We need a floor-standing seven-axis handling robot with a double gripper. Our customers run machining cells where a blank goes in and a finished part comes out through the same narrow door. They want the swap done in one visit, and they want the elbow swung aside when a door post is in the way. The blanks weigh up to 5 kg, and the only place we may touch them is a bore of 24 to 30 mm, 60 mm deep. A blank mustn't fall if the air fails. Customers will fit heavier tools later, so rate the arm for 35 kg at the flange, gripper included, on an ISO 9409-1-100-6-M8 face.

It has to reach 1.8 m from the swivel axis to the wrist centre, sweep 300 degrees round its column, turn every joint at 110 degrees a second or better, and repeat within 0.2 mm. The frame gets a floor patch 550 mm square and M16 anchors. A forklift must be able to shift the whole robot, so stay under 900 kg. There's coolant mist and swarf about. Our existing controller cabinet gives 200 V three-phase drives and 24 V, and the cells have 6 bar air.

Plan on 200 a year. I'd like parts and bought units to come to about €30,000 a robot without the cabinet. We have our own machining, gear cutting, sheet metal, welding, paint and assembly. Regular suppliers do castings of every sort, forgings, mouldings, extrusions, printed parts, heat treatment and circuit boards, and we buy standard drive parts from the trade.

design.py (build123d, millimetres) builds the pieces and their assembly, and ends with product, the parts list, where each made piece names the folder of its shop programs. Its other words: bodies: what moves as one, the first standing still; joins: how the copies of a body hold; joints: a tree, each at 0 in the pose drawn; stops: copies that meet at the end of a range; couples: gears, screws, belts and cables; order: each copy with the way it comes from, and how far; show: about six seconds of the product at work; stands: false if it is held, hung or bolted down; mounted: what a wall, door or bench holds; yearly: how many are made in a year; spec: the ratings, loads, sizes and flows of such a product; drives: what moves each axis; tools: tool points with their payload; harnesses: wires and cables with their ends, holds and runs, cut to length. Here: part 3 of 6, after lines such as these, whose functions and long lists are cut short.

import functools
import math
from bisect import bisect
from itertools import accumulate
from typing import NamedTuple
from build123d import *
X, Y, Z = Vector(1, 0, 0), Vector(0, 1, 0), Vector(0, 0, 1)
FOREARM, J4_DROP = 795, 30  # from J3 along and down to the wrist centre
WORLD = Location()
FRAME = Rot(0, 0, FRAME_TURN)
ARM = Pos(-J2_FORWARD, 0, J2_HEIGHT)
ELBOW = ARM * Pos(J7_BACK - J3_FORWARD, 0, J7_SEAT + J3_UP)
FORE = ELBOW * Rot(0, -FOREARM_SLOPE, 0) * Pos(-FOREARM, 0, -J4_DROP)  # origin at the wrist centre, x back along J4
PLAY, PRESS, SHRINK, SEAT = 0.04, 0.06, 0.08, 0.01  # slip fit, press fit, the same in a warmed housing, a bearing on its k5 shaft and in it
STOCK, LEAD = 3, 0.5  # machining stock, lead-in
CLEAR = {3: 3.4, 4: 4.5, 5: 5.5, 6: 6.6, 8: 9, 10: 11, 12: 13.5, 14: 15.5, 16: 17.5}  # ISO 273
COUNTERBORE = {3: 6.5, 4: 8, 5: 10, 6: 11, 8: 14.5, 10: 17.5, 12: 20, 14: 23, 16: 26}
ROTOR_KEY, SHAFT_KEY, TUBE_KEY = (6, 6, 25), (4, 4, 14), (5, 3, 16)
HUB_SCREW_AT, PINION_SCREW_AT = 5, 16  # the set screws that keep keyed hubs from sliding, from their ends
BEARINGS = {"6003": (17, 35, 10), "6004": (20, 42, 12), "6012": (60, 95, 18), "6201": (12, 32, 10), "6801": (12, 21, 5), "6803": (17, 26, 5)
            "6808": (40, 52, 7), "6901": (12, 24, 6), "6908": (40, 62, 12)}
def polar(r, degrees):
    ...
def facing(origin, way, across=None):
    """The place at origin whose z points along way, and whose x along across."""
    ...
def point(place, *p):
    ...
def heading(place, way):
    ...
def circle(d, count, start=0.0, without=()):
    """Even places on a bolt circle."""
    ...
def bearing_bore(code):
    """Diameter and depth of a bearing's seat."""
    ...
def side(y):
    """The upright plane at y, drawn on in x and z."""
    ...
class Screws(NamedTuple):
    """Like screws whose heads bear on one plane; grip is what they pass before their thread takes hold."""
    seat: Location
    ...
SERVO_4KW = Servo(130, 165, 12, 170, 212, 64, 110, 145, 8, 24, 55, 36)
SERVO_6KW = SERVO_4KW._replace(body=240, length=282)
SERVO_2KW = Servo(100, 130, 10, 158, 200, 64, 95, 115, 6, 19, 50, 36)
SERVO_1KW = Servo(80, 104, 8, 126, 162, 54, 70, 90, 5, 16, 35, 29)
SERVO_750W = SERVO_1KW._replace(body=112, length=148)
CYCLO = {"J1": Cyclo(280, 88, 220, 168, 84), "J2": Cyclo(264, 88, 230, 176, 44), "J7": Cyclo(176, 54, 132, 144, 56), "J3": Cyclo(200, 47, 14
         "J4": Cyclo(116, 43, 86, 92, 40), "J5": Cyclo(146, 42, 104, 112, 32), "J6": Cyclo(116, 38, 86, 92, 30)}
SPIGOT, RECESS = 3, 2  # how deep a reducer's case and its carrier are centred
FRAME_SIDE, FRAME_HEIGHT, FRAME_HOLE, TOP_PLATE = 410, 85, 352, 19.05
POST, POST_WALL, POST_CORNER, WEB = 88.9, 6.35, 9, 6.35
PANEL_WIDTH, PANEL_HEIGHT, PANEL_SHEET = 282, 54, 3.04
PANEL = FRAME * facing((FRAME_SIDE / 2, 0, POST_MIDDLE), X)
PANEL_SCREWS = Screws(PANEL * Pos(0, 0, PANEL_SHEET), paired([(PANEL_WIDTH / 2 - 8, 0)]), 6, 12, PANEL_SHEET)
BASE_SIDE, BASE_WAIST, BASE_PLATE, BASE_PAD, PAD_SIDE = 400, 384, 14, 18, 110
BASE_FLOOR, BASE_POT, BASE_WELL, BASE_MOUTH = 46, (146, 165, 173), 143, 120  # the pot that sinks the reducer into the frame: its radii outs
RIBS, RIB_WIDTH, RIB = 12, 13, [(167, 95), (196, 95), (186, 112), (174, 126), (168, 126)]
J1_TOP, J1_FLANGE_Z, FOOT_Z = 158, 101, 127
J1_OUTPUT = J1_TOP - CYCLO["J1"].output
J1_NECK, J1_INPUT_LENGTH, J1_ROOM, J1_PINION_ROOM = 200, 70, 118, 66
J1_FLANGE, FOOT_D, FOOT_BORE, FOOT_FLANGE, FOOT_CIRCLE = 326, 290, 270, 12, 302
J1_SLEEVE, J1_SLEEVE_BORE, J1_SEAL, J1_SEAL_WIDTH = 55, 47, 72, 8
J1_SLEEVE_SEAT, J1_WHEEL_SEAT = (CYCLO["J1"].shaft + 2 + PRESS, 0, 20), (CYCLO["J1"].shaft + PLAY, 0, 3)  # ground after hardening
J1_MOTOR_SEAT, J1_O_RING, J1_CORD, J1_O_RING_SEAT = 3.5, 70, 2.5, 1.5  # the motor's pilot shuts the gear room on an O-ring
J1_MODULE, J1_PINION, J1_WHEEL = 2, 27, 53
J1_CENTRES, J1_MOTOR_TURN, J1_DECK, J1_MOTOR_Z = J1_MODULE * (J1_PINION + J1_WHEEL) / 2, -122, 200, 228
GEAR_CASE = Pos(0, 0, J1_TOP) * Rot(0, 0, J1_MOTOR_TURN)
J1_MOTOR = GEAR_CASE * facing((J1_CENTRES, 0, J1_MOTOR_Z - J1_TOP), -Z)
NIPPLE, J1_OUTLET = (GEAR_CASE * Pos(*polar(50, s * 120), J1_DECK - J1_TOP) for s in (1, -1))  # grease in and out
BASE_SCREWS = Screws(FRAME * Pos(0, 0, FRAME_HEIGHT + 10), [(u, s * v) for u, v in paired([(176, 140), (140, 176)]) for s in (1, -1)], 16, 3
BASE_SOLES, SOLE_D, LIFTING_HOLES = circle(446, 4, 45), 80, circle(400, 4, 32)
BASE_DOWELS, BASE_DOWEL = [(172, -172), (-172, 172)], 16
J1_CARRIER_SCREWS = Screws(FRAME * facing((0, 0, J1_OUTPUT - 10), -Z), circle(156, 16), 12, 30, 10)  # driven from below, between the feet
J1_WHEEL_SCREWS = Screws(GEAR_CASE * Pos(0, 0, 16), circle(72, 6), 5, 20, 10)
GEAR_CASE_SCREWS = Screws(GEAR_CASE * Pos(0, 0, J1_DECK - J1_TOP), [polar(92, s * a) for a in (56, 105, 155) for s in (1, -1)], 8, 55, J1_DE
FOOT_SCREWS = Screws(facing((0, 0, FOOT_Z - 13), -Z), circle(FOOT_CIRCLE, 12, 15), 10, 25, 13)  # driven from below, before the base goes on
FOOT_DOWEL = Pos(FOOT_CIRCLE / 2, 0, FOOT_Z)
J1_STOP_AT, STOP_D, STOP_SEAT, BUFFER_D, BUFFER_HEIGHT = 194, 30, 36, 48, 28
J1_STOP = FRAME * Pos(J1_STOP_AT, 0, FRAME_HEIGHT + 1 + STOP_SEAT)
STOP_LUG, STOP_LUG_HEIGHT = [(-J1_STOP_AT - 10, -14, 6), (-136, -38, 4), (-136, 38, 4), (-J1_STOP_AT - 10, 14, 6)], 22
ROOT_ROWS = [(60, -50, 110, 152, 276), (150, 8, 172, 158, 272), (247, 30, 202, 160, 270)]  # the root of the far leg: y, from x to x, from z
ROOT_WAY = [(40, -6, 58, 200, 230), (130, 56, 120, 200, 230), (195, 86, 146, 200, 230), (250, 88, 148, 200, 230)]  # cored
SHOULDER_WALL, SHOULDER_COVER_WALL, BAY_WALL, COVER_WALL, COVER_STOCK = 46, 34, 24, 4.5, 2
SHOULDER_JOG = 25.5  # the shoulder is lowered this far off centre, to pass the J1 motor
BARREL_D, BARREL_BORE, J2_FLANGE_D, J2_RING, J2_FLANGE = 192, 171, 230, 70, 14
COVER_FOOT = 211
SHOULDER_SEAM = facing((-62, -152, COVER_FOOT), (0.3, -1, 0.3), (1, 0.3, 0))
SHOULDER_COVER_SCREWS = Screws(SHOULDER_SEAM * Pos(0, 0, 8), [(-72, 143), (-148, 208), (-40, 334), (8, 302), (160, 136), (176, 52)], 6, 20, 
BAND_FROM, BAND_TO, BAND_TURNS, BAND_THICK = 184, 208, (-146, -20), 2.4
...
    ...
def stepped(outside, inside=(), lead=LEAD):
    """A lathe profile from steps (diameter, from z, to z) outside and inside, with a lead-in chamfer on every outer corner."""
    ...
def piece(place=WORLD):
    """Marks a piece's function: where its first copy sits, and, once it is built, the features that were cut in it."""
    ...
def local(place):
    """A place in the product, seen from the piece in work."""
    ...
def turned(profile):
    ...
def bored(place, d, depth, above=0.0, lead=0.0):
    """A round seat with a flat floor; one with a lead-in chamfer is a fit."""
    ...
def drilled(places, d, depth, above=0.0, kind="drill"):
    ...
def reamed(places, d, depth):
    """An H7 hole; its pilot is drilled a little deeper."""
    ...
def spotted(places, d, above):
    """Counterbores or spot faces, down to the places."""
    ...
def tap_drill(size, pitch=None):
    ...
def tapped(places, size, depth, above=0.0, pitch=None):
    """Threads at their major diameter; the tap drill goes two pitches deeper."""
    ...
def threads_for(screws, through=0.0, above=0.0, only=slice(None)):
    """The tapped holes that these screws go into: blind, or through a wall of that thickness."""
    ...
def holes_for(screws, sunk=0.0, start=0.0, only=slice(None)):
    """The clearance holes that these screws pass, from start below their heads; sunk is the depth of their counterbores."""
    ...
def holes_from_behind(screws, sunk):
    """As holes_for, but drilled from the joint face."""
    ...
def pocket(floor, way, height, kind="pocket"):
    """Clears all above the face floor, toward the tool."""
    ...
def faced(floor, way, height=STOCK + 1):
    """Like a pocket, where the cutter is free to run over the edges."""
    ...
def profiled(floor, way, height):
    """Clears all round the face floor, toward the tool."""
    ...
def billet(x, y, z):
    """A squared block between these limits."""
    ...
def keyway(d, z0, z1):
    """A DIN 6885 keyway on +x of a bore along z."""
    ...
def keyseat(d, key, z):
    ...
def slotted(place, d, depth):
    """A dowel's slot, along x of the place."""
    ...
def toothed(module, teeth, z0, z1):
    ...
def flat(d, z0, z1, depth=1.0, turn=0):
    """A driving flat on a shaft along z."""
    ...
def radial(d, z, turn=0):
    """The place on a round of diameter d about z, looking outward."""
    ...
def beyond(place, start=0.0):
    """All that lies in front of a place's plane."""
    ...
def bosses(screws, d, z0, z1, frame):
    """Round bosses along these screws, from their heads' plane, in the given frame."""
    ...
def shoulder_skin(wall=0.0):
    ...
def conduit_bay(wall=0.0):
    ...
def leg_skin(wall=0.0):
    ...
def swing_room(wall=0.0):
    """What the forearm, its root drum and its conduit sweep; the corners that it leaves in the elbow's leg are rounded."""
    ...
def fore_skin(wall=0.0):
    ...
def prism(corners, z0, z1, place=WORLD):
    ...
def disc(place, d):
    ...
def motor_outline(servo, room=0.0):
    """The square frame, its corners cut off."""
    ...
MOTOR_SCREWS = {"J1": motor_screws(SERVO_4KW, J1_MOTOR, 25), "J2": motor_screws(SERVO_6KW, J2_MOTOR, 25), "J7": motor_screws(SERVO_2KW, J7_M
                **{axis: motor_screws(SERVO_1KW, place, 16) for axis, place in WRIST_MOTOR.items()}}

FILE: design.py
@piece(FRAME * Pos(0, 0, FRAME_HEIGHT - TOP_PLATE))
def make_top_plate():
    with BuildPart() as plate:
        with BuildSketch():
            RectangleRounded(FRAME_SIDE, FRAME_SIDE, POST_CORNER)
            Circle(FRAME_HOLE / 2, mode=Mode.SUBTRACT)
        extrude(amount=TOP_PLATE)
        threads_for(BASE_SCREWS, TOP_PLATE)
        reamed([Pos(*p, TOP_PLATE) for p in BASE_DOWELS], BASE_DOWEL, TOP_PLATE + 2)
    return plate.part


@piece(PANEL)
def make_connector_panel():
    """The connector panel, with a tray for the board bent in from its lower edge."""
    t, low = PANEL_SHEET, -PANEL_HEIGHT / 2
    with BuildPart() as panel:
        with BuildSketch():
            with Locations((0, t)):
                RectangleRounded(PANEL_WIDTH, PANEL_HEIGHT - 2 * t, 4)
            with Locations(tuple(local(POWER_SOCKET).position)[:2]):
                RectangleRounded(*SOCKET_CUTOUT, 2, mode=Mode.SUBTRACT)
            with Locations((local(BOARD).position.X, low + STANDOFF + 9)):
                RectangleRounded(58, 17, 2, mode=Mode.SUBTRACT)  # D-sub 25
            with Locations(tuple(local(AIR_INLET).position)[:2]):
                Circle(5.25, mode=Mode.SUBTRACT)
            with Locations(*PANEL_SCREWS.points):
                Circle(CLEAR[PANEL_SCREWS.size] / 2, mode=Mode.SUBTRACT)
        extrude(amount=t)
        with BuildSketch(Plane.YZ):
            with BuildLine():
                RadiusArc((low + 2 * t, t), (low, -t), -2 * t)
                Polyline((low, -t), (low, -TRAY_LENGTH), (low + t, -TRAY_LENGTH), (low + t, -t))
                RadiusArc((low + t, -t), (low + 2 * t, 0), t)
                Line((low + 2 * t, 0), (low + 2 * t, t))
            make_face()
        extrude(amount=TRAY_WIDTH / 2, both=True)
        add([prism(oblong(u - 2, u + 2, -4, 4, 1.5), -1, t + 1, facing((TRAY_TIE[1], low, TRAY_TIE[0] - FRAME_SIDE / 2), Y)) for u in (-8, 8)], mode=Mode.SUBTRACT)  # slots for cable ties
        add([rod(local(p), 4.2, -15, 0) for p in BOARD_SCREWS.places], mode=Mode.SUBTRACT)
        threads_for(SOCKET_SCREWS, t)
    return panel.part


@piece(BOARD)
def make_battery_board():
    with BuildPart() as board:
        with BuildSketch():
            Rectangle(*BOARD_SIZE)
            with Locations(*BOARD_SCREWS.points):
                Circle(1.6, mode=Mode.SUBTRACT)
            for *at, d in BOARD_PEGS:
                with Locations(tuple(at)):
                    Circle(d / 2, mode=Mode.SUBTRACT)
        extrude(amount=1.6)
    return board.part


# ================================================================ base and J1
@functools.cache
def base_casting():
    under, top, pad = FRAME_HEIGHT + 1, FRAME_HEIGHT + BASE_PLATE, (BASE_SIDE - PAD_SIDE) / 2
    with BuildPart() as casting:
        with BuildSketch(Plane.XY.offset(under)):
            RectangleRounded(BASE_WAIST, BASE_WAIST, 60)
        extrude(amount=top - under, taper=3)
        with BuildSketch(Plane.XY.offset(under)):
            with GridLocations(2 * pad, 2 * pad, 2, 2):
                RectangleRounded(PAD_SIDE, PAD_SIDE, 34)
        extrude(amount=BASE_PAD - 1, taper=3)
        with BuildSketch(Plane.XY.offset(under)):
            with Locations(*BASE_SOLES):
                Circle(SOLE_D / 2)
        extrude(amount=STOCK + 1, dir=-Z, taper=5)
        add(spun([(0, BASE_FLOOR), *zip(BASE_POT, (BASE_FLOOR, J1_OUTPUT, under)), (0, under)]))
        add(spun([(0, under), (STOP_D + 1, under), (STOP_D - 3, under + STOP_SEAT), (0, under + STOP_SEAT)], Pos(J1_STOP_AT, 0)))
        rib = Solid.make_loft([Wire.make_polygon([(r, s * (RIB_WIDTH / 2 - (z - top) * 0.05), z) for r, z in RIB]) for s in (-1, 1)], ruled=True)
        add([Rot(0, 0, 360 * (k + 0.5) / RIBS) * rib for k in range(RIBS)])
        add(spun([(0, BASE_FLOOR), (BASE_MOUTH / 2, BASE_FLOOR), (BASE_MOUTH / 2 + 1, J1_OUTPUT + 4), (BASE_WELL - 4, J1_OUTPUT + 4), (BASE_WELL - 3, top), (0, top)]), mode=Mode.SUBTRACT)
    return casting.part


@piece(FRAME)
def make_base():
    with BuildPart() as base:
        add(base_casting())
        tapped([Pos(*p, FRAME_HEIGHT + BASE_PAD) for p in LIFTING_HOLES], 8, BASE_PAD + 2)
        spotted([facing((*p, FRAME_HEIGHT), -Z) for p in BASE_SOLES], SOLE_D + 2, STOCK + 1)
        bored(Pos(0, 0, J1_FLANGE_Z - 1.5), J1_FLANGE + 4, 0, 4)
        bored(Pos(0, 0, J1_OUTPUT + RECESS), 2 * BASE_WELL, 0, J1_FLANGE_Z - J1_OUTPUT)
        bored(Pos(0, 0, J1_OUTPUT + RECESS), CYCLO["J1"].carrier, RECESS, lead=LEAD)
        bored(local(J1_STOP), STOP_D, STOP_SEAT + 0.5, lead=LEAD)
        holes_for(J1_CARRIER_SCREWS, 11)
        holes_for(BASE_SCREWS, 9)
        reamed([facing((*BASE_DOWELS[0], FRAME_HEIGHT), -Z)], BASE_DOWEL, BASE_PAD + 2)
        slotted(facing((*BASE_DOWELS[1], FRAME_HEIGHT), -Z, BASE_DOWELS[1]), BASE_DOWEL, BASE_PAD + 2)
    return base.part


@piece(Pos(0, 0, J1_OUTPUT))
def make_j1_sleeve():
    top = J1_DECK + 2 - J1_OUTPUT
    with BuildPart() as sleeve:
        turned(stepped([J1_SLEEVE_SEAT, (J1_SLEEVE, J1_SLEEVE_SEAT[2], top)], [(J1_SLEEVE_BORE, 0, top)], 1))
    return sleeve.part


@piece(GEAR_CASE * Pos(0, 0, 3))
def make_j1_wheel():
    with BuildPart() as wheel:
        turned(stepped([(J1_MODULE * (J1_WHEEL + 2), 0, 20)], [J1_WHEEL_SEAT, (J1_SLEEVE + 3, 3, 20)]))
        holes_for(J1_WHEEL_SCREWS, 8)
        toothed(J1_MODULE, J1_WHEEL, 0, 20)
    return wheel.part


def set_screw_hole(hub, bore, z, turn=0):
    tapped([radial(hub, z, turn)], 4, (hub - bore) / 2 + 2)


@piece(GEAR_CASE * Pos(J1_CENTRES, 0, 5))
def make_j1_pinion():
    with BuildPart() as pinion:
        turned(stepped([(J1_MODULE * (J1_PINION + 2), 0, 20), (42, 20, 50)], [(SERVO_4KW.shaft, 0, 50)]))
        set_screw_hole(42, SERVO_4KW.shaft, 38)
        keyway(SERVO_4KW.shaft, 0, 50)
        toothed(J1_MODULE, J1_PINION, 0, 20)
    return pinion.part


@functools.cache
def gear_case_casting():
    deck, top, motor = J1_DECK - J1_TOP, J1_MOTOR_Z - J1_TOP + STOCK, Pos(J1_CENTRES, 0, 0)
    with BuildPart() as casting:
        extrude(pear(J1_NECK / 2, 42, J1_CENTRES, Plane.XY.offset(-STOCK)), deck + 10 + STOCK, dir=Z)
        add(Solid.extrude(motor * Pos(0, 0, deck) * motor_outline(SERVO_4KW), Z * 10), mode=Mode.INTERSECT)
        extrude(pear(J1_NECK / 2, 42, J1_CENTRES, Plane.XY.offset(-STOCK)), deck + COVER_STOCK + STOCK, dir=Z)
        extrude(motor * Pos(0, 0, deck + 10) * motor_outline(SERVO_4KW), top - deck - 10, dir=Z)
        add([spun(stepped([(J1_ROOM - 2 * STOCK, -STOCK, 25), (J1_SLEEVE - 3, 25, top)], lead=0)), rod(motor, J1_PINION_ROOM - 2 * STOCK, 6, top)], mode=Mode.SUBTRACT)
    return casting.part


@piece(GEAR_CASE)
def make_gear_case():
    """Covers the J1 gears and carries their motor."""
    deck, top, motor, under = J1_DECK - J1_TOP, J1_MOTOR_Z - J1_TOP, Pos(J1_CENTRES, 0, 0), facing((0, 0, 0), -Z)
    with BuildPart() as case:
        add(gear_case_casting())
        faced(disc(motor * Pos(0, 0, top), SERVO_4KW.diagonal + 2), Z)
        profiled(motor * Pos(0, 0, deck) * motor_outline(SERVO_4KW), Z, STOCK)
        bored(Pos(0, 0, top), J1_SEAL + 2, top - deck)
        bored(Pos(0, 0, deck), J1_SEAL, J1_SEAL_WIDTH)
        bored(Pos(0, 0, deck - J1_SEAL_WIDTH), J1_SLEEVE + 3, 10)
        bored(motor * Pos(0, 0, top), SERVO_4KW.pilot, J1_MOTOR_SEAT, lead=LEAD)
        bored(motor * Pos(0, 0, top - J1_MOTOR_SEAT), J1_PINION_ROOM, top - J1_MOTOR_SEAT - 6.5)
        bored(motor * Pos(0, 0, top - J1_MOTOR_SEAT), J1_O_RING + 2 * J1_CORD, J1_O_RING_SEAT)
        bored(motor * Pos(0, 0, 2.5), J1_PINION_ROOM, 0, 4)
        holes_for(GEAR_CASE_SCREWS)
        threads_for(MOTOR_SCREWS["J1"], 18)
        threads_for(TIE_SCREWS, only=slice(2))
        tapped([local(NIPPLE), local(J1_OUTLET)], 8, 20)
        faced(disc(under, 260), -Z)
        bored(under, CYCLO["J1"].spigot, SPIGOT, lead=LEAD)
        bored(under * Pos(0, 0, -SPIGOT), J1_ROOM, 21)
        bored(under * Pos(0, 0, -SPIGOT - 25), J1_ROOM, 0, 4)
    return case.part


@piece()
def make_tie_bracket():
    (foot, width, height), t = TIE_BRACKET_SIZE, TIE_SHEET
    with BuildPart() as bracket:
        with BuildSketch(Plane.XZ):
            with BuildLine():
                RadiusArc((-2 * t, 0), (0, 2 * t), -2 * t)
                Polyline((0, 2 * t), (0, height), (-t, height), (-t, 2 * t))
                RadiusArc((-t, 2 * t), (-2 * t, t), t)
                Polyline((-2 * t, t), (-foot, t), (-foot, 0), (-2 * t, 0))
            make_face()
        extrude(amount=width / 2, both=True)
        with Locations(*TIE_HOLES):
            Hole(CLEAR[TIE_SCREWS.size] / 2)
    return bracket.part


@piece(J1_STOP)
def make_j1_stop():
    with BuildPart() as stop:
        turned(stepped([(STOP_D + PRESS, -STOP_SEAT, 0), (STOP_D + 4, 0, BUFFER_HEIGHT)], lead=0.8))
    return stop.part


# ================================================================ shoulder and J2
def cover_zone(start, foot):
    return beyond(SHOULDER_SEAM, start) & beyond(Pos(0, 0, foot))


def motor_rooms():
    """Both motors come out through the cover: J2's along its axis, J1's tilted."""
    return [Solid.extrude(J1_MOTOR * Pos(0, 0, 32) * motor_outline(SERVO_4KW, 3), Z * (SERVO_4KW.body + 38)), rod(J1_MOTOR, 116, -SERVO_4KW.length - 6, 0),
            rod(J2_MOTOR, BARREL_BORE, -SERVO_6KW.body - 4, 20), prism(oblong(-44, 104, -44, 44, 43), -SERVO_6KW.length - 4, 20 - SERVO_6KW.body, J2_MOTOR * Rot(0, 0, 45))]


def gear_rooms():
    """What the J1 drive and the harness over it need, in place and while the shoulder is lowered."""
    r, deck, jog = J1_NECK / 2 + 4, J1_DECK - J1_TOP, GEAR_CASE * Pos(-SHOULDER_JOG, 0, FOOT_Z - J1_TOP)
    return [rod(WORLD, FOOT_BORE - 6, FOOT_Z - STOCK, FOOT_Z + 9), prism(oblong(-r - SHOULDER_JOG, J1_CENTRES + 46, -r, r, r - 1), FOOT_Z - J1_TOP, deck + 12, GEAR_CASE),
            Solid.extrude(jog * Pos(J1_CENTRES, 0) * motor_outline(SERVO_4KW, 2), Z * (J1_MOTOR_Z + SERVO_4KW.body - FOOT_Z)),
            prism(oblong(-64, 10, -40, 40, 20), deck, deck + 60, GEAR_CASE), prism(oblong(-14, 40, -24, 24, 14), deck, deck + SERVO_4KW.length + 14, GEAR_CASE)]


@functools.cache
def shoulder_casting():
    back = J2_RING + J2_FLANGE + STOCK
    with BuildPart() as room:
        add(shoulder_skin(SHOULDER_WALL))
        add([conduit_bay(BAY_WALL), *bosses(SHOULDER_COVER_SCREWS, 22, -28, 0, WORLD)], mode=Mode.SUBTRACT)
    with BuildPart() as casting:
        add(shoulder_skin())
        add([conduit_bay(), cover_zone(STOCK, COVER_FOOT), beyond(facing((0, 0, FOOT_Z), -Z))], mode=Mode.SUBTRACT)
        loft([outline(oblong(*limits, 24), side(y)) for y, *limits in ROOT_ROWS])
        add(spun([(0, -20), (BARREL_D / 2, -20), (BARREL_D / 2, J2_RING - 3), (BARREL_D / 2 + 3, J2_RING), (J2_FLANGE_D / 2, J2_RING), (J2_FLANGE_D / 2, back), (0, back)], ARM * facing((0, 0, 0), Y)))
        add([rod(WORLD, J1_FLANGE, FOOT_Z - STOCK, FOOT_Z + FOOT_FLANGE), prism(STOP_LUG, FOOT_Z + 1, FOOT_Z + 1 + STOP_LUG_HEIGHT), rod(FOOT_GLAND, 48, -16, 0)])
        add(room.part, mode=Mode.SUBTRACT)
        add([*gear_rooms(), *motor_rooms()], mode=Mode.SUBTRACT)
        loft([outline(oblong(*limits, 12), side(y)) for y, *limits in ROOT_WAY], ruled=True, mode=Mode.SUBTRACT)
    return casting.part


@piece()
def make_shoulder():
    with BuildPart() as shoulder:
        add(shoulder_casting())
        faced(disc(Pos(0, 0, FOOT_Z), J1_FLANGE + 2), -Z)
        bored(facing((0, 0, FOOT_Z), -Z), FOOT_BORE, SPIGOT + 1, lead=LEAD)
        threads_for(FOOT_SCREWS)
        slotted(FOOT_DOWEL * facing((0, 0, 0), -Z), 8, 8.5)
        spotted([J2], J2_FLANGE_D + 2, STOCK + 1)
        bored(J2, CYCLO["J2"].spigot, SPIGOT + 1, lead=LEAD)
        threads_for(J2_CARRIER_SCREWS)
        faced(disc(facing((116, FAR_LEG_FOOT, 215), Y), 220), Y)
        threads_for(FAR_LEG_SCREWS)
        pocket(outline(oblong(-320, 220, 0, 450, 12), Plane(SHOULDER_SEAM)), heading(SHOULDER_SEAM, Z), STOCK + 1)
        threads_for(SHOULDER_COVER_SCREWS)
        tapped([FOOT_GLAND], 32, 38)
        threads_for(FOOT_PLUGS, above=2)
    return shoulder.part


def shell_cover(skin, room, zone, screws, boss, frame):
    """A cast cover: what the zone holds of a link's skin, hollow but for the bosses of its screws."""
    with BuildPart() as casting:
        add(skin)
        add(room.cut(*bosses(screws, boss, -60, 90, frame)), mode=Mode.SUBTRACT)
        add(zone, mode=Mode.INTERSECT)
    return casting.part


@functools.cache
def shoulder_cover_casting():
    with BuildPart() as casting:
        add(shoulder_skin())
        add(cover_zone(-COVER_STOCK, COVER_FOOT + 1.5), mode=Mode.INTERSECT)
        add(shoulder_skin(SHOULDER_COVER_WALL), mode=Mode.SUBTRACT)
        add(motor_rooms(), mode=Mode.SUBTRACT)
    return SHOULDER_SEAM.inverse() * casting.part


@piece(SHOULDER_SEAM)
def make_shoulder_cover():
    with BuildPart() as cover:
        add(shoulder_cover_casting())
        faced(disc(WORLD, 1100), -Z)
        holes_from_behind(SHOULDER_COVER_SCREWS, 85)
    return cover.part


@piece()
def make_band():
    with BuildPart() as band:
        with BuildSketch(Plane.XY.offset(BAND_FROM)):
            Polygon((0, 0), polar(400, BAND_TURNS[0]), polar(400, sum(BAND_TURNS) / 2), polar(400, BAND_TURNS[1]), align=None)
        extrude(amount=BAND_TO - BAND_FROM)
        add(shoulder_skin(-BAND_THICK), mode=Mode.INTERSECT)
        add(shoulder_skin(-0.1), mode=Mode.SUBTRACT)
    return band.part


@functools.cache
def far_leg_casting():
    near, top, root = FAR_LEG_FOOT + 2, FAR_LEG_FAR + STOCK, FAR_LEG_FOOT + 8 - HUB_CAP.position.Y
    with BuildPart() as block:
        add(spun(stepped(*([(2 * r, STOP_BLOCK_FROM, root)] for r in STOP_BLOCK_RADII[::-1]), lead=0), HUB_CAP))
        add([beyond(pad) for pad in J2_PADS], mode=Mode.SUBTRACT)
    with BuildPart() as casting:
        add(slab(FAR_LEG_EDGE, [(near, 10), (near + 14, 0), (FAR_LEG_FAR - 6, 0), (FAR_LEG_FAR - 3, 3)]))
        add([slab(LEG_LID_EDGE, [(near + 20, 0), (top, 0)]), slab(oblong(40, 194, 169, 268, 14), [(FAR_LEG_FOOT - STOCK, 0), (near + 5, 0)])])
        add([slab(STOP_WEB, [(near, 0), (near + STOP_WEB_THICK, 0)]), block.part])
        add(slab(LEG_LID_EDGE, [(FAR_LEG_FLOOR, 17), (FAR_LEG_FLOOR + 3, 14), (top, 13)]), mode=Mode.SUBTRACT)
        add([rod(J2, J2_SLEEVE_SEAT - 2 * STOCK, 0, 300), slab(FAR_LEG_ROOM, [(near + FAR_LEG_WALL, 0), (FAR_LEG_FAR - STOCK - FAR_LEG_WALL, 0)])], mode=Mode.SUBTRACT)
        add(slab(oblong(*ROOT_WAY[-1][1:], 12), [(FAR_LEG_FOOT - STOCK, 0), (near + FAR_LEG_WALL + 2, 0)]), mode=Mode.SUBTRACT)
    return casting.part


J2_SLEEVE, J2_SLEEVE_SEAT = ARM * facing((0, FAR_LEG_FOOT + 4, 0), Y), 62


@piece()
def make_far_leg():
    """The shoulder's far leg: it carries the J2 support bearing's sleeve and leads the harness to that axis."""
    seat = J2_SLEEVE * facing((0, 0, 0), -Z)
    with BuildPart() as leg:
        add(far_leg_casting())
        faced(outline(LEG_LID_EDGE, side(FAR_LEG_FAR), -2), Y)
        holes_for(FAR_LEG_SCREWS, FAR_LEG_FAR - FAR_LEG_FOOT - FAR_LEG_SCREWS.grip)
        threads_for(LEG_LID_SCREWS)
        faced(disc(facing((116, FAR_LEG_FOOT, 215), -Y), 220), -Y)
        bored(seat, 80, 0, STOCK)
        bored(seat, J2_SLEEVE_SEAT, FAR_LEG_FLOOR - FAR_LEG_FOOT - STOCK, lead=LEAD)
        tapped([LEG_GLAND], 32, 24)
        threads_for(FAR_LEG_PLUG)
    return leg.part


def lid(edge, screws):
    with BuildPart() as sheet:
        with BuildSketch():
            add(outline([(x, -z, r) for x, z, r in edge[::-1]]))
            with Locations(*screws.points):
                Circle(CLEAR[screws.size] / 2, mode=Mode.SUBTRACT)
        extrude(amount=CABLE_LID)
    return sheet.part

@piece(LEG_LID_SCREWS.seat * Pos(0, 0, -CABLE_LID))
def make_leg_lid():
    return lid(LEG_LID_EDGE, LEG_LID_SCREWS)


@piece(J2_SLEEVE)
def make_j2_sleeve():
    (d, _, width), cap, floor = BEARINGS["6012"], local(HUB_CAP).position.Z + HUB_CAP_HEIGHT, FAR_LEG_FLOOR - J2_SLEEVE.position.Y
    with BuildPart() as sleeve:
        turned(stepped([(d + SEAT, cap - width, cap), (68, cap, 0), (J2_SLEEVE_SEAT + SHRINK, 0, floor)], [(48, cap - width, floor)], 1))
    return sleeve.part


# ================================================================ lower arm and J7
ARM_PLUGS = Screws(ARM, [facing((523.2, 122, 629.5), (-0.944, 0.025, 0.33), Y), facing((569.2, 122, 327), (0.928, 0.025, -0.371), Y)], 10, 16, 0)  # in the holes for lifting eyes


@functools.cache
def lower_arm_casting():
    j7, motor, well, hub = ARM.inverse() * J7, ARM.inverse() * J7_MOTOR, J7_MOTOR_WELL, facing((0, 0, 0), Y)
    with BuildPart() as room:
        add(slab(ARM_ROOM, [(ARM_NEAR + ARM_WALL, 8), (ARM_NEAR + ARM_WALL + 8, 0), (ARM_FAR - ARM_WALL - 6, 0), (ARM_FAR - ARM_WALL + 2, 8)]))
        add([rod(ARM.inverse() * p, 16, -8, 0) for p in TIE_POSTS[2:]], mode=Mode.SUBTRACT)
        add([slab(ARM_COVER_EDGE, [(ARM_NEAR - 1, ARM_WINDOW + 14), (ARM_NEAR + ARM_WALL + 10, ARM_WINDOW + 16)]), prism(oblong(-well, well, -well, well, 22), -140, -STOCK, motor),
             rod(motor, SERVO_2KW.pilot - 2 * STOCK, -10, 4.5)])
        add(spun(stepped([(38, 0, 125)], lead=8), facing(point(ARM.inverse() * HUB_GROMMET, -2, 0, -16), (10, -4, 3))))
    with BuildPart() as casting:
        add(slab(ARM_EDGE, [(ARM_NEAR, 13), (ARM_PARTING - 8, 1), (ARM_PARTING, 0), (ARM_FAR - 14, 3), (ARM_FAR - 4, 7), (ARM_FAR, 15)]))
        add(slab(HUB_EDGE, [(ARM_NEAR, 12), (ARM_NEAR + 12, 1), (ARM_PARTING, 0), (HUB_FAR + STOCK, 0.5)]))
        add(spun([(0, -12), (MOTOR_CAP_D / 2 + 1, -12), (MOTOR_CAP_D / 2, 0), (0, 0)], ARM.inverse() * MOTOR_CAP))
        add([spun(J7_HOUSING, j7), prism(oblong(-62, 62, 0, ARM_NEAR + 16, 5), -J7_UNDER, STOCK, j7), rod(ARM.inverse() * HUB_GROMMET, 48, -16, 0)])
        add([room.part, prism(oblong(-38, 38, -27, 27, 10), -ARM_RECESS_DEPTH, 5, ARM_RECESS)], mode=Mode.SUBTRACT)
        add([spun(stepped([(HUB_BORE - 2 * STOCK, ARM_NEAR, 95), (CYCLO["J2"].case - 2 * STOCK, 95, HUB_FAR + STOCK)], lead=0), hub),
             spun(stepped([(J7_ROOM - 2 * STOCK, -60, STOCK), (J7_FLANGE + 6, STOCK, 70)], lead=0), j7)], mode=Mode.SUBTRACT)
    return casting.part


@piece(ARM)
def make_lower_arm():
    hub, j7, motor = facing((0, HUB_FAR, 0), Y), local(J7), local(J7_MOTOR) * facing((0, 0, 0), -Z)
    depth = J2_CASE_FLANGE[1] - J2_CASE[0] + 2
    with BuildPart() as arm:
        add(lower_arm_casting())
        bored(facing((0, ARM_NEAR, 0), -Y), HUB_BORE, 20)
        pocket(outline(ARM_COVER_EDGE, side(ARM_NEAR + 1), -1), -Y, 2)
        pocket(outline(oblong(-57, 57, -34, 34, 10), Plane(local(FITTING_PLATE))), -Y, 2)
        pocket(outline(oblong(-44, 44, -33, 36, 10), Plane(local(SERVICE_PLATE))), -Y, 2)
        for screws in (ARM_COVER_SCREWS, FITTING_SCREWS, SERVICE_SCREWS, SIDE_PLUGS):
            threads_for(screws)
        bored(local(FITTING_PLATE) * Pos(8, 0, 0), 44, ARM_WALL)
        bored(local(SERVICE_PLATE), 50, ARM_WALL)
        bored(local(ARM_GROMMET), 36, ARM_WALL + 12)
        spotted([hub], J2_CASE_FLANGE[0] + 4, STOCK + 1)
        bored(hub, CYCLO["J2"].case, depth - STOCK - 0.5, lead=LEAD)
        bored(hub * Pos(0, 0, -depth), CYCLO["J2"].case, 0, STOCK + 0.5)
        threads_for(J2_CASE_SCREWS)
        threads_for(MOTOR_CAP_SCREWS)
        spotted([motor * Pos(*p) for p in circle(86, 4, 45)], 46, 140)
        spotted([motor * Pos(0, 0, -NEEDLE_DEPTH)], NEEDLE_WAY, 140)
        bored(motor * Pos(0, 0, STOCK), NEEDLE_D - NEEDLE_FIT, STOCK + NEEDLE_DEPTH + NEEDLE_WIDTH)
        bored(motor, 34, 62, STOCK)
        bored(motor, 2 * J7_MOTOR_WELL - 1, 0, STOCK + 1)
        bored(motor, SERVO_2KW.pilot, 4)
        threads_for(MOTOR_SCREWS["J7"])
        bored(j7, J7_FLANGE + 2, 0, STOCK + 1)
        bored(j7, CYCLO["J7"].spigot, SPIGOT, lead=LEAD)
        bored(j7 * Pos(0, 0, -SPIGOT), J7_ROOM, J7_UNDER - SPIGOT + 0.5, lead=LEAD)
        for through, only in ((16, slice(3)), (0, slice(3, 5)), (16, slice(5, None))):  # blind over the pinion
            threads_for(J7_CASE_SCREWS, through, only=only)
        threads_for(J7_CAP_SCREWS)
        drilled([local(HUB_GROMMET)], 36, 24)
        threads_for(ARM_PLUGS)
        drilled([local(p) for p in BACK_PLUGS.places], tap_drill(BACK_PLUGS.size), ARM_WALL)
        threads_for(BACK_PLUGS)
        tapped([local(p) for p in TIE_POSTS[2:]], 4, 7)
        threads_for(GREASE_PLUGS, 15, 3, slice(2))
    return arm.part


@functools.cache
def arm_cover_casting():
    seat = ARM_NEAR + 1
    with BuildPart() as casting:
        add(slab(ARM_COVER_EDGE, [(seat + COVER_STOCK, 0), (seat - 4, 0.3), (seat - ARM_COVER_HEIGHT, 10)]))
        add(slab(ARM_COVER_EDGE, [(seat + COVER_STOCK, ARM_WINDOW), (seat - ARM_COVER_HEIGHT + 5, ARM_WINDOW + 3)]), mode=Mode.SUBTRACT)
    return casting.part


@piece(ARM)
def make_arm_cover():
    with BuildPart() as cover:
        add(arm_cover_casting())
        faced(outline(ARM_COVER_EDGE, side(ARM_NEAR + 1), -2), Y)
        holes_from_behind(ARM_COVER_SCREWS, 9)
    return cover.part


def screwed_plate(length, width, thick, corner, holes, size):
    with BuildSketch() as face:
        RectangleRounded(length, width, corner)
        with Locations(*holes):
            Circle(CLEAR[size] / 2, mode=Mode.SUBTRACT)
    extrude(face.sketch, thick)


@piece(FITTING_PLATE)
def make_fitting_plate():
    with BuildPart() as plate:
        screwed_plate(*FITTING_PLATE_SIZE, FITTING_SHEET, 8, FITTING_SCREWS.points, FITTING_SCREWS.size)
        tapped([Pos(*p, FITTING_SHEET) for p in FITTINGS], 10, FITTING_SHEET + 3)
    return plate.part


@piece(SERVICE_PLATE)
def make_service_plate():
    with BuildPart() as plate:
        screwed_plate(*SERVICE_PLATE_SIZE, SERVICE_SHEET, 6, SERVICE_SCREWS.points, SERVICE_SCREWS.size)
    return plate.part


HUB_SNOUT = HUB_CAP.inverse() * HUB_GROMMET * facing((0, 0, 4), -Z)


@functools.cache
def hub_cap_casting():
    r, wall, h, under, top = HUB_CAP_D / 2, HUB_DOME_D / 2, HUB_CAP_HEIGHT, -SPIGOT - COVER_STOCK, HUB_CAP_HEIGHT + COVER_STOCK
    with BuildPart() as casting:
        add(spun([(r, under), (r - 0.5, 10), (wall, 11), (wall - 2, h - 8), (wall - 12, top), (40, top), (40, h - 24), (58, h - 24), (62, h - 12), (wall - 18, h - 12), (wall - 14, h - 16),
                  (wall - 12, -COVER_STOCK), (r - 10, -COVER_STOCK), (r - 9, under)]))
        add(rod(HUB_SNOUT, 48, -54, 0))
        add([spun([(wall - 10, 5), (r - 1, 5), (r - 1, h - 10), (r - 5, h - 2), (wall - 10, h - 2)], Rot(0, 0, turn - DOG_SPAN / 2), DOG_SPAN) for turn in DOG_TURNS])
    return casting.part


@piece(HUB_CAP)
def make_hub_cap():
    """Holds the J2 support bearing, and leads the harness from the axis into the arm."""
    rim, top = facing((0, 0, -SPIGOT), -Z), Pos(0, 0, HUB_CAP_HEIGHT)
    with BuildPart() as cap:
        add(hub_cap_casting())
        faced(disc(rim, HUB_CAP_D + 2), -Z)
        bored(rim, CYCLO["J2"].case, SPIGOT, lead=LEAD)
        faced(disc(top, HUB_CAP_D), Z)
        bored(top, 86, 25)
        bored(top, bearing_bore("6012")[0], 20, lead=LEAD)
        holes_from_behind(HUB_CAP_SCREWS, 3)
        drilled([HUB_SNOUT], 30, 66)
    return cap.part


def dome(d, z0, z1, edge):
    with BuildPart() as solid:
        with Locations((0, 0, z0)):
            Cone(d / 2, d / 2 - 0.03 * (z1 - z0), z1 - z0, align=(Align.CENTER, Align.CENTER, Align.MIN))
        fillet(solid.edges().sort_by(Axis.Z)[-1], edge)
    return solid.part


@functools.cache
def motor_cap_casting():
    return shell_cover(dome(MOTOR_CAP_D, -COVER_STOCK, MOTOR_CAP_HEIGHT, 24), dome(MOTOR_CAP_D - 2 * COVER_WALL, -COVER_STOCK, MOTOR_CAP_HEIGHT - COVER_WALL, 20), beyond(WORLD, -3), MOTOR_CAP_SCREWS, 18, MOTOR_CAP)


@piece(MOTOR_CAP)
def make_motor_cap():
    with BuildPart() as cap:
        add(motor_cap_casting())
        faced(disc(WORLD, MOTOR_CAP_D + 2), -Z)
        holes_from_behind(MOTOR_CAP_SCREWS, MOTOR_CAP_HEIGHT - MOTOR_CAP_SCREWS.grip + 1)
    return cap.part


@piece(J7)
def make_j7_cap():
    with BuildPart() as cap:
        turned(stepped([(104, -60, -J7_UNDER - 5), (J7_CAP_D, -J7_UNDER - 5, -J7_UNDER), (J7_ROOM - 0.1, -J7_UNDER, -J7_FLOOR)], [(J7_SLEEVE + 1, -60, -J7_FLOOR)], 1))
        holes_for(J7_CAP_SCREWS)
        drilled([facing((0, VENT_AT, -60), -Z)], 6.4, 18)
    return cap.part


@piece(J7)
def make_j7_sleeve():
    with BuildPart() as sleeve:
        turned(stepped([J7_SLEEVE_SEAT, (39, -J7_FLOOR, 3 - J7_FLOOR), J7_SLEEVE_JOURNAL], [(J7_SLEEVE_BORE, J7_SLEEVE_SEAT[1], J7_SLEEVE_JOURNAL[2])], 0.8))
    return sleeve.part


@piece(J7 * Pos(0, VENT_AT, 0))
def make_vent_pipe():
    """Takes up the swell of the J7 grease against a cushion of air; a relief valve shuts its end."""
    with BuildPart() as pipe:
        with BuildLine(Plane.XZ) as path:
            FilletPolyline(*[p[:2] for p in VENT_PIPE], radius=[p[2] for p in VENT_PIPE[1:-1]])
        with BuildSketch(Plane.XY.offset(VENT_PIPE[0][1])):
            Circle(VENT_D / 2)
            Circle(VENT_D / 2 - 1, mode=Mode.SUBTRACT)
        sweep(path=path.wire())
    return pipe.part


# ================================================================ elbow and J3
CABLE_FOOT = facing((CABLE_WAY[0], CABLE_ARM_FOOT, CABLE_WAY[1]), Y)


@functools.cache
def elbow_casting():
    axis, ring, r = facing((0, 0, 0), Y), Pos(RING_AT), RING_D / 2
    with BuildPart() as room:
        add(leg_skin(ELBOW_WALL))
        add([*swing_room(ELBOW_WALL), rod(axis, SHIELD_D + 2, -300, -100), rod(axis, J3_FLANGE_D + 14, J3_RING, -100), beyond(axis, -140)], mode=Mode.SUBTRACT)
        add(spun([(0, -5), (RING_BORE / 2 - STOCK, -5), (RING_BORE / 2 - STOCK, 28), (44, 32), (44, 44), (24, 60), (0, 64)], ring))
        add([rod(facing(a, Vector(b) - Vector(a)), LEG_WAY_D, -5, math.dist(a, b) + 5) for a, b in zip(LEG_WAY, LEG_WAY[1:])])
        add([prism(oblong(-17, 17, -20, 22, 12), -CABLE_ARM_FOOT - 6, 5, CABLE_FOOT), rod(Rot(0, 28, 0) * facing((0, -204, 0), X), 30, 0, 85), rod(axis, STATOR_D - 10, -260, MOTOR_WALL)])
    with BuildPart() as casting:
        add([leg_skin(), flow(LEG_ROOT_ROWS, draft=0)])
        add(spun([(0, -STOCK), (r, -STOCK), (r, 48), (r - 3, 60), (r - 11, 71), (r - 28, 80), (0, 84)], ring))
        add([*swing_room(), beyond(facing((0, ELBOW_SEAM - STOCK, 0), -Y))], mode=Mode.SUBTRACT)
        add([rod(axis, J3_FLANGE_D, J3_RING, J3_FACE + STOCK), prism(oblong(-36, 36, -29, 29, 10), -CABLE_ARM_FOOT - 10, STOCK, CABLE_FOOT)])
        add(room.part, mode=Mode.SUBTRACT)
    return casting.part


@piece(ELBOW)
def make_elbow_housing():
    under, seam = facing(RING_AT, -Z), local(SHIELD)
    with BuildPart() as housing:
        add(elbow_casting())
        faced(disc(under, RING_D + 2), -Z)
        bored(under, CYCLO["J7"].carrier, RECESS, lead=LEAD)
        bored(under, RING_BORE, 32)
        threads_for(J7_CARRIER_SCREWS)
        slotted(local(RING_DOWEL) * facing((0, 0, 0), -Z), 8, 8.5)
        faced(disc(seam, 300), -Y)
        bored(seam, SHIELD_D, SHIELD_THICK, lead=LEAD)
        bored(seam * Pos(0, 0, -SHIELD_THICK), STATOR_D, STATOR_FROM - ELBOW_SEAM - SHIELD_THICK, lead=LEAD)
        bored(local(STATOR), END_TURNS_D + 3, END_TURNS + 1.5)
        bored(facing((0, MOTOR_WALL, 0), -Y), 36, 24)
        bored(facing((0, MOTOR_WALL, 0), -Y), *bearing_bore("6004"))
        threads_for(SHIELD_SCREWS)
        holes_for(J3_RING_SCREWS, 2)
        spotted([local(J3)], DRUM_D + 6, STOCK + 1)
        bored(local(J3), CYCLO["J3"].spigot, SPIGOT, lead=LEAD)
        faced(disc(CABLE_FOOT, 100), Y)
        threads_for(CABLE_ARM_SCREWS)
        threads_for(RING_PLUGS, above=1)
    return housing.part


@functools.cache
def elbow_cover_casting():
    return shell_cover(leg_skin(), leg_skin(4), beyond(facing((0, ELBOW_SEAM + COVER_STOCK, 0), -Y)), ELBOW_COVER_SCREWS, 18, ELBOW)


@piece(ELBOW)
def make_elbow_cover():
    with BuildPart() as cover:
        add(elbow_cover_casting())
        faced(disc(local(SHIELD), 300), Y)
        holes_from_behind(ELBOW_COVER_SCREWS, 30)
    return cover.part


@piece(SHIELD)
def make_end_shield():
    with BuildPart() as shield:
        turned(stepped([(50, SHIELD_BEARING, -SHIELD_THICK), (SHIELD_D - 0.06, -SHIELD_THICK, 0)], [(BEARINGS["6003"][1] + PLAY / 2, SHIELD_BEARING, -SHIELD_LIP), (27, -SHIELD_LIP, 0)]))
        holes_for(SHIELD_SCREWS, 6)
        threads_for(BRAKE_SCREWS, SHIELD_THICK)
        threads_for(EARTH_STUD, SHIELD_THICK)
        threads_for(ELBOW_COVER_SCREWS, SHIELD_THICK)
    return shield.part


J3_KEY, CROSS_KEYS = (19, ROTOR_KEY, -107), [(12, SHAFT_KEY, z) for z in (-9, CARTRIDGE_LENGTH + 8)]  # shaft, key, where along the shaft
LINE_KEYS = {"J4": (30, TUBE_KEY, J4_TUBE[1] - J4_TUBE[0] - 25), "J5": (20, TUBE_KEY, J5_TUBE[1] - J5_TUBE[0] - 10.5), "J6": (12, SHAFT_KEY, J6_SHAFT[1] - J6_SHAFT[0] - 20)}


@piece(SHIELD)
def make_rotor_shaft():
    """Carries the J3 rotor, brake disc and encoder disc, and is keyed into the reducer."""
    with BuildPart() as shaft:
        turned(stepped([(19 - PLAY / 2, -122, -83), (20 + SEAT, -83, -70), (26, -70, -68), (34, -68, -64), (30 - PLAY, -64, -18), (22, -18, SHIELD_BEARING), (17 + SEAT, SHIELD_BEARING, -2), (15, -2, 24), (8 - PLAY, 24, 38)]))
        flat(15, 1, 30)
        keyseat(*J3_KEY)
    return shaft.part


@functools.cache
def cable_arm_casting():
    with BuildPart() as casting:
        add(slab(CABLE_ARM_EDGE, [(CABLE_ARM_NEAR, 6), (CABLE_ARM_NEAR + 4, 2), (CABLE_ARM_FAR + STOCK, 0)]))
        loft([outline(oblong(-36, 36, -29, 29, 10), Plane(CABLE_FOOT).offset(y), inset) for y, inset in ((-STOCK, 1), (CABLE_ARM_NEAR - CABLE_ARM_FOOT + 6, -0.5))])
        add(slab(CABLE_ARM_EDGE, [(CABLE_ARM_NEAR + 8, 12), (CABLE_ARM_NEAR + 12, 8), (CABLE_ARM_FAR + STOCK, 6)]).cut(*bosses(CABLE_LID_SCREWS, 12, -80, 5, ELBOW), rod(ELBOW.inverse() * TIE_POSTS[0], 12, -2, 1)), mode=Mode.SUBTRACT)
    return casting.part


@piece(ELBOW)
def make_cable_arm():
    """The elbow's far leg: it leads the harness to the J3 axis and carries the support bearing's sleeve."""
    floor = facing((0, CABLE_ARM_NEAR + 8, 0), Y)
    with BuildPart() as arm:
        add(cable_arm_casting())
        faced(outline(CABLE_ARM_EDGE, side(CABLE_ARM_FAR), -2), Y)
        bored(floor, 54, 1)
        bored(floor * Pos(0, 0, -1), 44, 8)
        bored(CABLE_FOOT * Pos(0, 0, 48), CABLE_WAY_D, 52, 2)
        holes_for(CABLE_ARM_SCREWS, 64)
        threads_for(CABLE_LID_SCREWS)
        spotted([local(TIE_POSTS[0])], COUNTERBORE[8], 3)
        tapped([local(TIE_POSTS[0])], 4, 5.4)
        faced(disc(CABLE_FOOT, 100), -Y)
    return arm.part


@piece(CABLE_LID_SCREWS.seat * Pos(0, 0, -CABLE_LID))
def make_cable_lid():
    return lid(CABLE_ARM_EDGE, CABLE_LID_SCREWS)


@piece(ELBOW * facing((0, CABLE_ARM_NEAR + 7, 0), Y))
def make_j3_sleeve():
    tip = FORE_BOSS - FORE_BOSS_SEAT - CABLE_ARM_NEAR - 7
    with BuildPart() as sleeve:
        turned(stepped([(BEARINGS["6908"][0] + SEAT, tip, -10), (44 + SHRINK, -10, 0), (50, 0, 3)], [(34, tip, 3)], 1))
    return sleeve.part


@piece(ELBOW * facing((0, -FORE_SIDE, 0), -Y))
def make_root_drum():
    """The forearm's root housing: it shrouds the J3 reducer."""
    top = -J3_FACE - FORE_SIDE - 1
    with BuildPart() as drum:
        turned(stepped([(60 - 0.06, -SPIGOT, 0), (DRUM_D - 14, 0, 3), (DRUM_D, 3, top)], [(44, -SPIGOT, 5), (CYCLO["J3"].carrier, 5, 5 + RECESS), (CYCLO["J3"].case + 3, 5 + RECESS, top)], 1))
        holes_for(J3_CARRIER_SCREWS, start=J3_CARRIER_SCREWS.grip - 5)
        tapped([local(CLAMP_SEATS["drum"])], CLAMP_STUD, 10)
    return drum.part


# ================================================================ forearm and the wrist's drives
@functools.cache
def forearm_casting():
    j3, flange = facing(J3_AT, Y), facing((FORE_FLANGE, 0, -FORE_FLANGE_DROP), X)
    with BuildPart() as room:
        add(fore_skin(FORE_WALL))
        lugs = [facing((MOTOR_PLATE, y, z), X, (0, y, z - 20)) for y, z in PLATE_SCREWS.points]
        add([rod(j3, 132, -110, -85), *[prism(oblong(-8, 40, -8, 8, 7), -20, 2, p) for p in lugs], *bosses(REAR_COVER_SCREWS, 14, -32, 0, FORE), *bosses(WRIST_SCREWS, 17, -44, 0, FORE)], mode=Mode.SUBTRACT)
    with BuildPart() as casting:
        add(fore_skin())
        add(beyond(facing((FORE_SEAM + STOCK, 0, 0), X)), mode=Mode.SUBTRACT)
        add([spun(stepped([(FORE_FLANGE_D, -STOCK, FORE_FLANGE_THICK)], lead=2), flange), rod(j3, 132, -FORE_SIDE - STOCK, -50), rod(j3, 72, 60, FORE_BOSS)])
        add([rod(FORE.inverse() * CLAMP_SEATS[name], d, -16, 1.5) for name, d in (("root", 36), ("tube", 24))])
        add(rod(FORE.inverse() * TOP_PLUG, 44, -12, 1.5))
        add(room.part, mode=Mode.SUBTRACT)
        add(rod(flange, 146, -STOCK, 9), mode=Mode.SUBTRACT)
    return casting.part


@piece(FORE)
def make_forearm():
    pad, boss = facing(J3_AT - Y * FORE_SIDE, -Y), facing(J3_AT + Y * FORE_BOSS, Y)
    with BuildPart() as forearm:
        add(forearm_casting())
        faced(disc(pad, 134), -Y)
        bored(pad, 60, SPIGOT + 0.5, lead=LEAD)
        threads_for(J3_CARRIER_SCREWS, 18)
        bored(boss, FORE_BOSS_BORE, 34)
        bored(boss, bearing_bore("6908")[0], FORE_BOSS_SEAT, lead=LEAD)
        faced(disc(facing((FORE_FLANGE, 0, -FORE_FLANGE_DROP), X), FORE_FLANGE_D + 2), -X)
        threads_for(WRIST_SCREWS)
        reamed([local(p) * facing((0, 0, 0), -Z) for p in WRIST_DOWELS], 8, 8)
        faced(disc(facing((FORE_SEAM, 0, J4_DROP), X), 280), X)
        spotted([local(p) * Pos(0, 0, -MOTOR_PLATE_THICK) for p in PLATE_SCREWS.places], 28, 3)
        threads_for(PLATE_SCREWS)
        threads_for(REAR_COVER_SCREWS)
        seats = [local(CLAMP_SEATS[name]) for name in ("root", "tube")]
        spotted(seats, 38, 9)
        tapped(seats, CLAMP_STUD, 10)
        spotted([local(TOP_PLUG)], 46, 9)
        bored(local(TOP_PLUG), 32, 16)
    return forearm.part


@functools.cache
def rear_cover_casting():
    boss = rod(FORE.inverse() * TAIL_GROMMET, 26, -12, 0)
    scallops = [prism(oblong(-5.5, 30, -5.5, 5.5, 5.4), 2, 90, facing((FORE_SEAM + REAR_COVER_SCREWS.grip, y, z), X, (0, y, z - J4_DROP))) for y, z in REAR_COVER_SCREWS.points]
    return shell_cover(fore_skin().fuse(boss).cut(*scallops), fore_skin(COVER_WALL), beyond(facing((FORE_SEAM - COVER_STOCK, 0, 0), X)), REAR_COVER_SCREWS, 18, FORE)


@piece(FORE)
def make_rear_cover():
    with BuildPart() as cover:
        add(rear_cover_casting())
        faced(disc(facing((FORE_SEAM, 0, J4_DROP), X), 280), -X)
        holes_from_behind(REAR_COVER_SCREWS, 3)
        drilled([local(TAIL_GROMMET)], 18, 20)
    return cover.part


def plate_edge(corners, thick):
    """Blank and outline of a milled plate."""
    xs, ys = [c[0] for c in corners], [c[1] for c in corners]
    billet((min(xs) - 2, max(xs) + 2), (min(ys) - 2, max(ys) + 2), (0, thick))
    profiled(outline(corners), Z, thick)


@piece(FORE * facing((MOTOR_PLATE, 0, 0), X))
def make_motor_plate():
    with BuildPart() as plate:
        plate_edge(MOTOR_PLATE_EDGE, MOTOR_PLATE_THICK)
        for axis, at in MOTOR_AT.items():
            bored(Pos(*at, MOTOR_PLATE_THICK), SERVO_1KW.pilot, 3.5, lead=LEAD)
            bored(Pos(*at, MOTOR_PLATE_THICK - 3.5), 38, 9)
            threads_for(MOTOR_SCREWS[axis], MOTOR_PLATE_THICK)
        holes_for(PLATE_SCREWS)
        tapped([local(LONG_TIE_POST)], 6, MOTOR_PLATE_THICK + 2)
        bored(facing((0, 0, 0), -Z), *bearing_bore("6901"), lead=LEAD)
        bored(facing((0, 0, 6), -Z), 19, 1)
        threads_for(GEARBOX_SCREWS, MOTOR_PLATE_THICK)
        reamed([local(GEARBOX_DOWELS[2]) * facing((0, 0, 0), -Z)], GEARBOX_DOWEL, 6.5)
        slotted(local(GEARBOX_DOWELS[3]) * facing((0, 0, 0), -Z), GEARBOX_DOWEL, 6.5)
    return plate.part


def gearbox_edge(lobe):
    top, deck = MOTOR_AT["J6"][1] + lobe, GEARBOX_EDGE[0][1]
    return [*GEARBOX_EDGE, (lobe, deck, 10), (lobe, top, lobe - 0.5), (-lobe, top, lobe - 0.5), (-lobe, deck, 10)]


@piece(FORE * facing((GEARBOX, 0, 0), X))
def make_wrist_gearbox():
    """Carries the drive tubes' bearings; with the motor plate and its lid it keeps the three spur pairs in grease."""
    length = MOTOR_PLATE - GEARBOX
    front, pinion, back = facing((0, 0, 0), -Z), facing((*MOTOR_AT["J4"], 0), -Z), Pos(0, 0, length)
    with BuildPart() as box:
        plate_edge(gearbox_edge(GEARBOX_LOBES[0][0]), length)
        bored(back, 66, length - GEARBOX_FLOOR)
        bored(back * Pos(*MOTOR_AT["J6"]), 75, GEARBOX_LOBES[0][1] - 3)
        bored(back * Pos(*MOTOR_AT["J6"]), 34, GEARBOX_LOBES[1][1] - 4)
        bored(back * Pos(*MOTOR_AT["J5"]), 41, 42)
        bored(Pos(0, 0, GEARBOX_FLOOR), *bearing_bore("6804"), lead=LEAD)
        for edge, (_, depth) in zip((gearbox_edge(GEARBOX_LOBES[1][0]), GEARBOX_EDGE), GEARBOX_LOBES):
            profiled(outline(edge, Plane.XY.offset(length - depth)), -Z, length - depth)
        bored(front, *bearing_bore("6806"), lead=LEAD)
        bored(front * Pos(0, 0, -7), 38.5, 2)
        bored(front * Pos(0, 0, -9), 29, 7)
        bored(pinion, *bearing_bore("6805"), lead=LEAD)
        bored(pinion * Pos(0, 0, -7), 33.5, length - 6.5)
        drilled([facing((0, 27, 0), -Z)], 8, GEARBOX_FLOOR + 1)  # lets the grease through
        holes_for(GEARBOX_SCREWS, start=GEARBOX_SCREWS.grip - length)
        reamed([local(p) * facing((0, 0, 0), Z if k > 1 else -Z) for k, p in enumerate(GEARBOX_DOWELS)], GEARBOX_DOWEL, 6)
        threads_for(GEARBOX_PLUGS, only=slice(1, 2))
    return box.part

@piece(FORE * facing((GEARBOX - GEARBOX_LID, 0, 0), X))
def make_gearbox_lid():
    back, grip = Pos(0, 0, GEARBOX_LID), GEARBOX_SCREWS.grip + GEARBOX - MOTOR_PLATE
    with BuildPart() as cover:
        plate_edge(GEARBOX_EDGE, GEARBOX_LID)
        bored(back, 64, LID_ROOM)
        bored(back * Pos(*MOTOR_AT["J4"]), 40, 19)
        bored(back * Pos(0, 0, -LID_ROOM), J4_SEAL, J4_SEAL_WIDTH, lead=LEAD)
        bored(back * Pos(0, 0, -LID_ROOM - J4_SEAL_WIDTH), 33, 3.5)
        reamed([local(GEARBOX_DOWELS[0])], GEARBOX_DOWEL, 6.5)
        slotted(local(GEARBOX_DOWELS[1]), GEARBOX_DOWEL, 6.5)
        holes_for(GEARBOX_SCREWS._replace(grip=grip), GEARBOX_LID - grip + 1)
        tapped([local(GEARBOX_NIPPLE)], 8, 22)
        threads_for(GEARBOX_PLUGS, only=slice(1))
        drilled([local(GEARBOX_PLUGS.places[0])], 4.5, 36)
    return cover.part


def spur(steps, teeth, bore, screw_at=HUB_SCREW_AT, turn=0):
    """A keyed gear of the wrist's drives; its teeth stand on the step that has no diameter."""
    length = steps[-1][2]
    with BuildPart() as gear:
        turned(stepped([(d or WRIST_MODULE * (teeth + 2), *ends) for d, *ends in steps], [(bore, 0, length)]))
        set_screw_hole(next(d for d, z0, z1 in steps if z0 < screw_at < z1), bore, screw_at, turn)
        keyway(round(bore), 0, length)
        toothed(WRIST_MODULE, teeth, *next(ends for d, *ends in steps if not d))
    return gear.part


@piece(WRIST_ROTOR["J4"] * Pos(0, 0, PINION_FROM))
def make_j4_pinion():
    return spur([(SLIM_HUB, 0, 60), J4_PINION_SEAT, (28, 68, 70), (None, 70, 86)], PINION["J4"], SERVO_1KW.shaft, PINION_SCREW_AT, SLIM_SET_SCREW)


@piece(WRIST_ROTOR["J5"] * Pos(0, 0, PINION_FROM))
def make_j5_pinion():
    return spur([(SLIM_HUB, 0, 25), (None, 25, 38)], PINION["J5"], SERVO_1KW.shaft, PINION_SCREW_AT, SLIM_SET_SCREW)


@piece(WRIST_ROTOR["J6"] * Pos(0, 0, PINION_FROM))
def make_j6_pinion():
    return spur([(None, 0, 11), (30, 11, 21)], PINION["J6"], SERVO_750W.shaft, PINION_SCREW_AT)


@piece(LINE["J4"] * Pos(0, 0, GEARBOX - 28))
def make_j4_wheel():
    return spur([(44, 0, 11), (None, 11, 25), (35, 25, 27.5)], WHEEL["J4"], 30 + SEAT + PLAY)


@piece(LINE["J5"] * Pos(0, 0, GEARBOX + GEARBOX_FLOOR + 0.5))
def make_j5_wheel():
    return spur([(33, 0, 9), (None, 9, 19)], WHEEL["J5"], 20)


@piece(LINE["J6"] * Pos(0, 0, J6_WHEEL_AT))
def make_j6_wheel():
    return spur([(26, 0, 10), (None, 10, 21)], WHEEL["J6"], 12.03)  # reamed oversize, to slide on after hardening


@piece(LINE["J4"] * Pos(0, 0, J4_TUBE[0]))
def make_j4_tube():
    length = J4_TUBE[1] - J4_TUBE[0]
    with BuildPart() as tube:
        turned(stepped([(30 - PLAY, 0, 24), (31.75, 24, J4_JOURNAL[1]), J4_JOURNAL], [(J4_TUBE_BORE, 0, length)], 0.3))
        flat(30, -8, 22, 1.5)
        keyseat(*LINE_KEYS["J4"])
        flat(30, -8, 22, 1.5, 180)
    return tube.part


@piece(LINE["J5"] * Pos(0, 0, J5_TUBE[0]))
def make_j5_tube():
    length, floor = J5_TUBE[1] - J5_TUBE[0], GEARBOX + GEARBOX_FLOOR - J5_TUBE[0]
    with BuildPart() as tube:
        turned(stepped([(20 - PLAY, 0, 24), (20.637, 24, floor - 7), (20 + SEAT, floor - 7, floor), (20 - PLAY / 2, floor, length)], [(J5_TUBE_BORE, 0, length)], 0))
        flat(20, -8, 19)
        keyseat(*LINE_KEYS["J5"])
    return tube.part
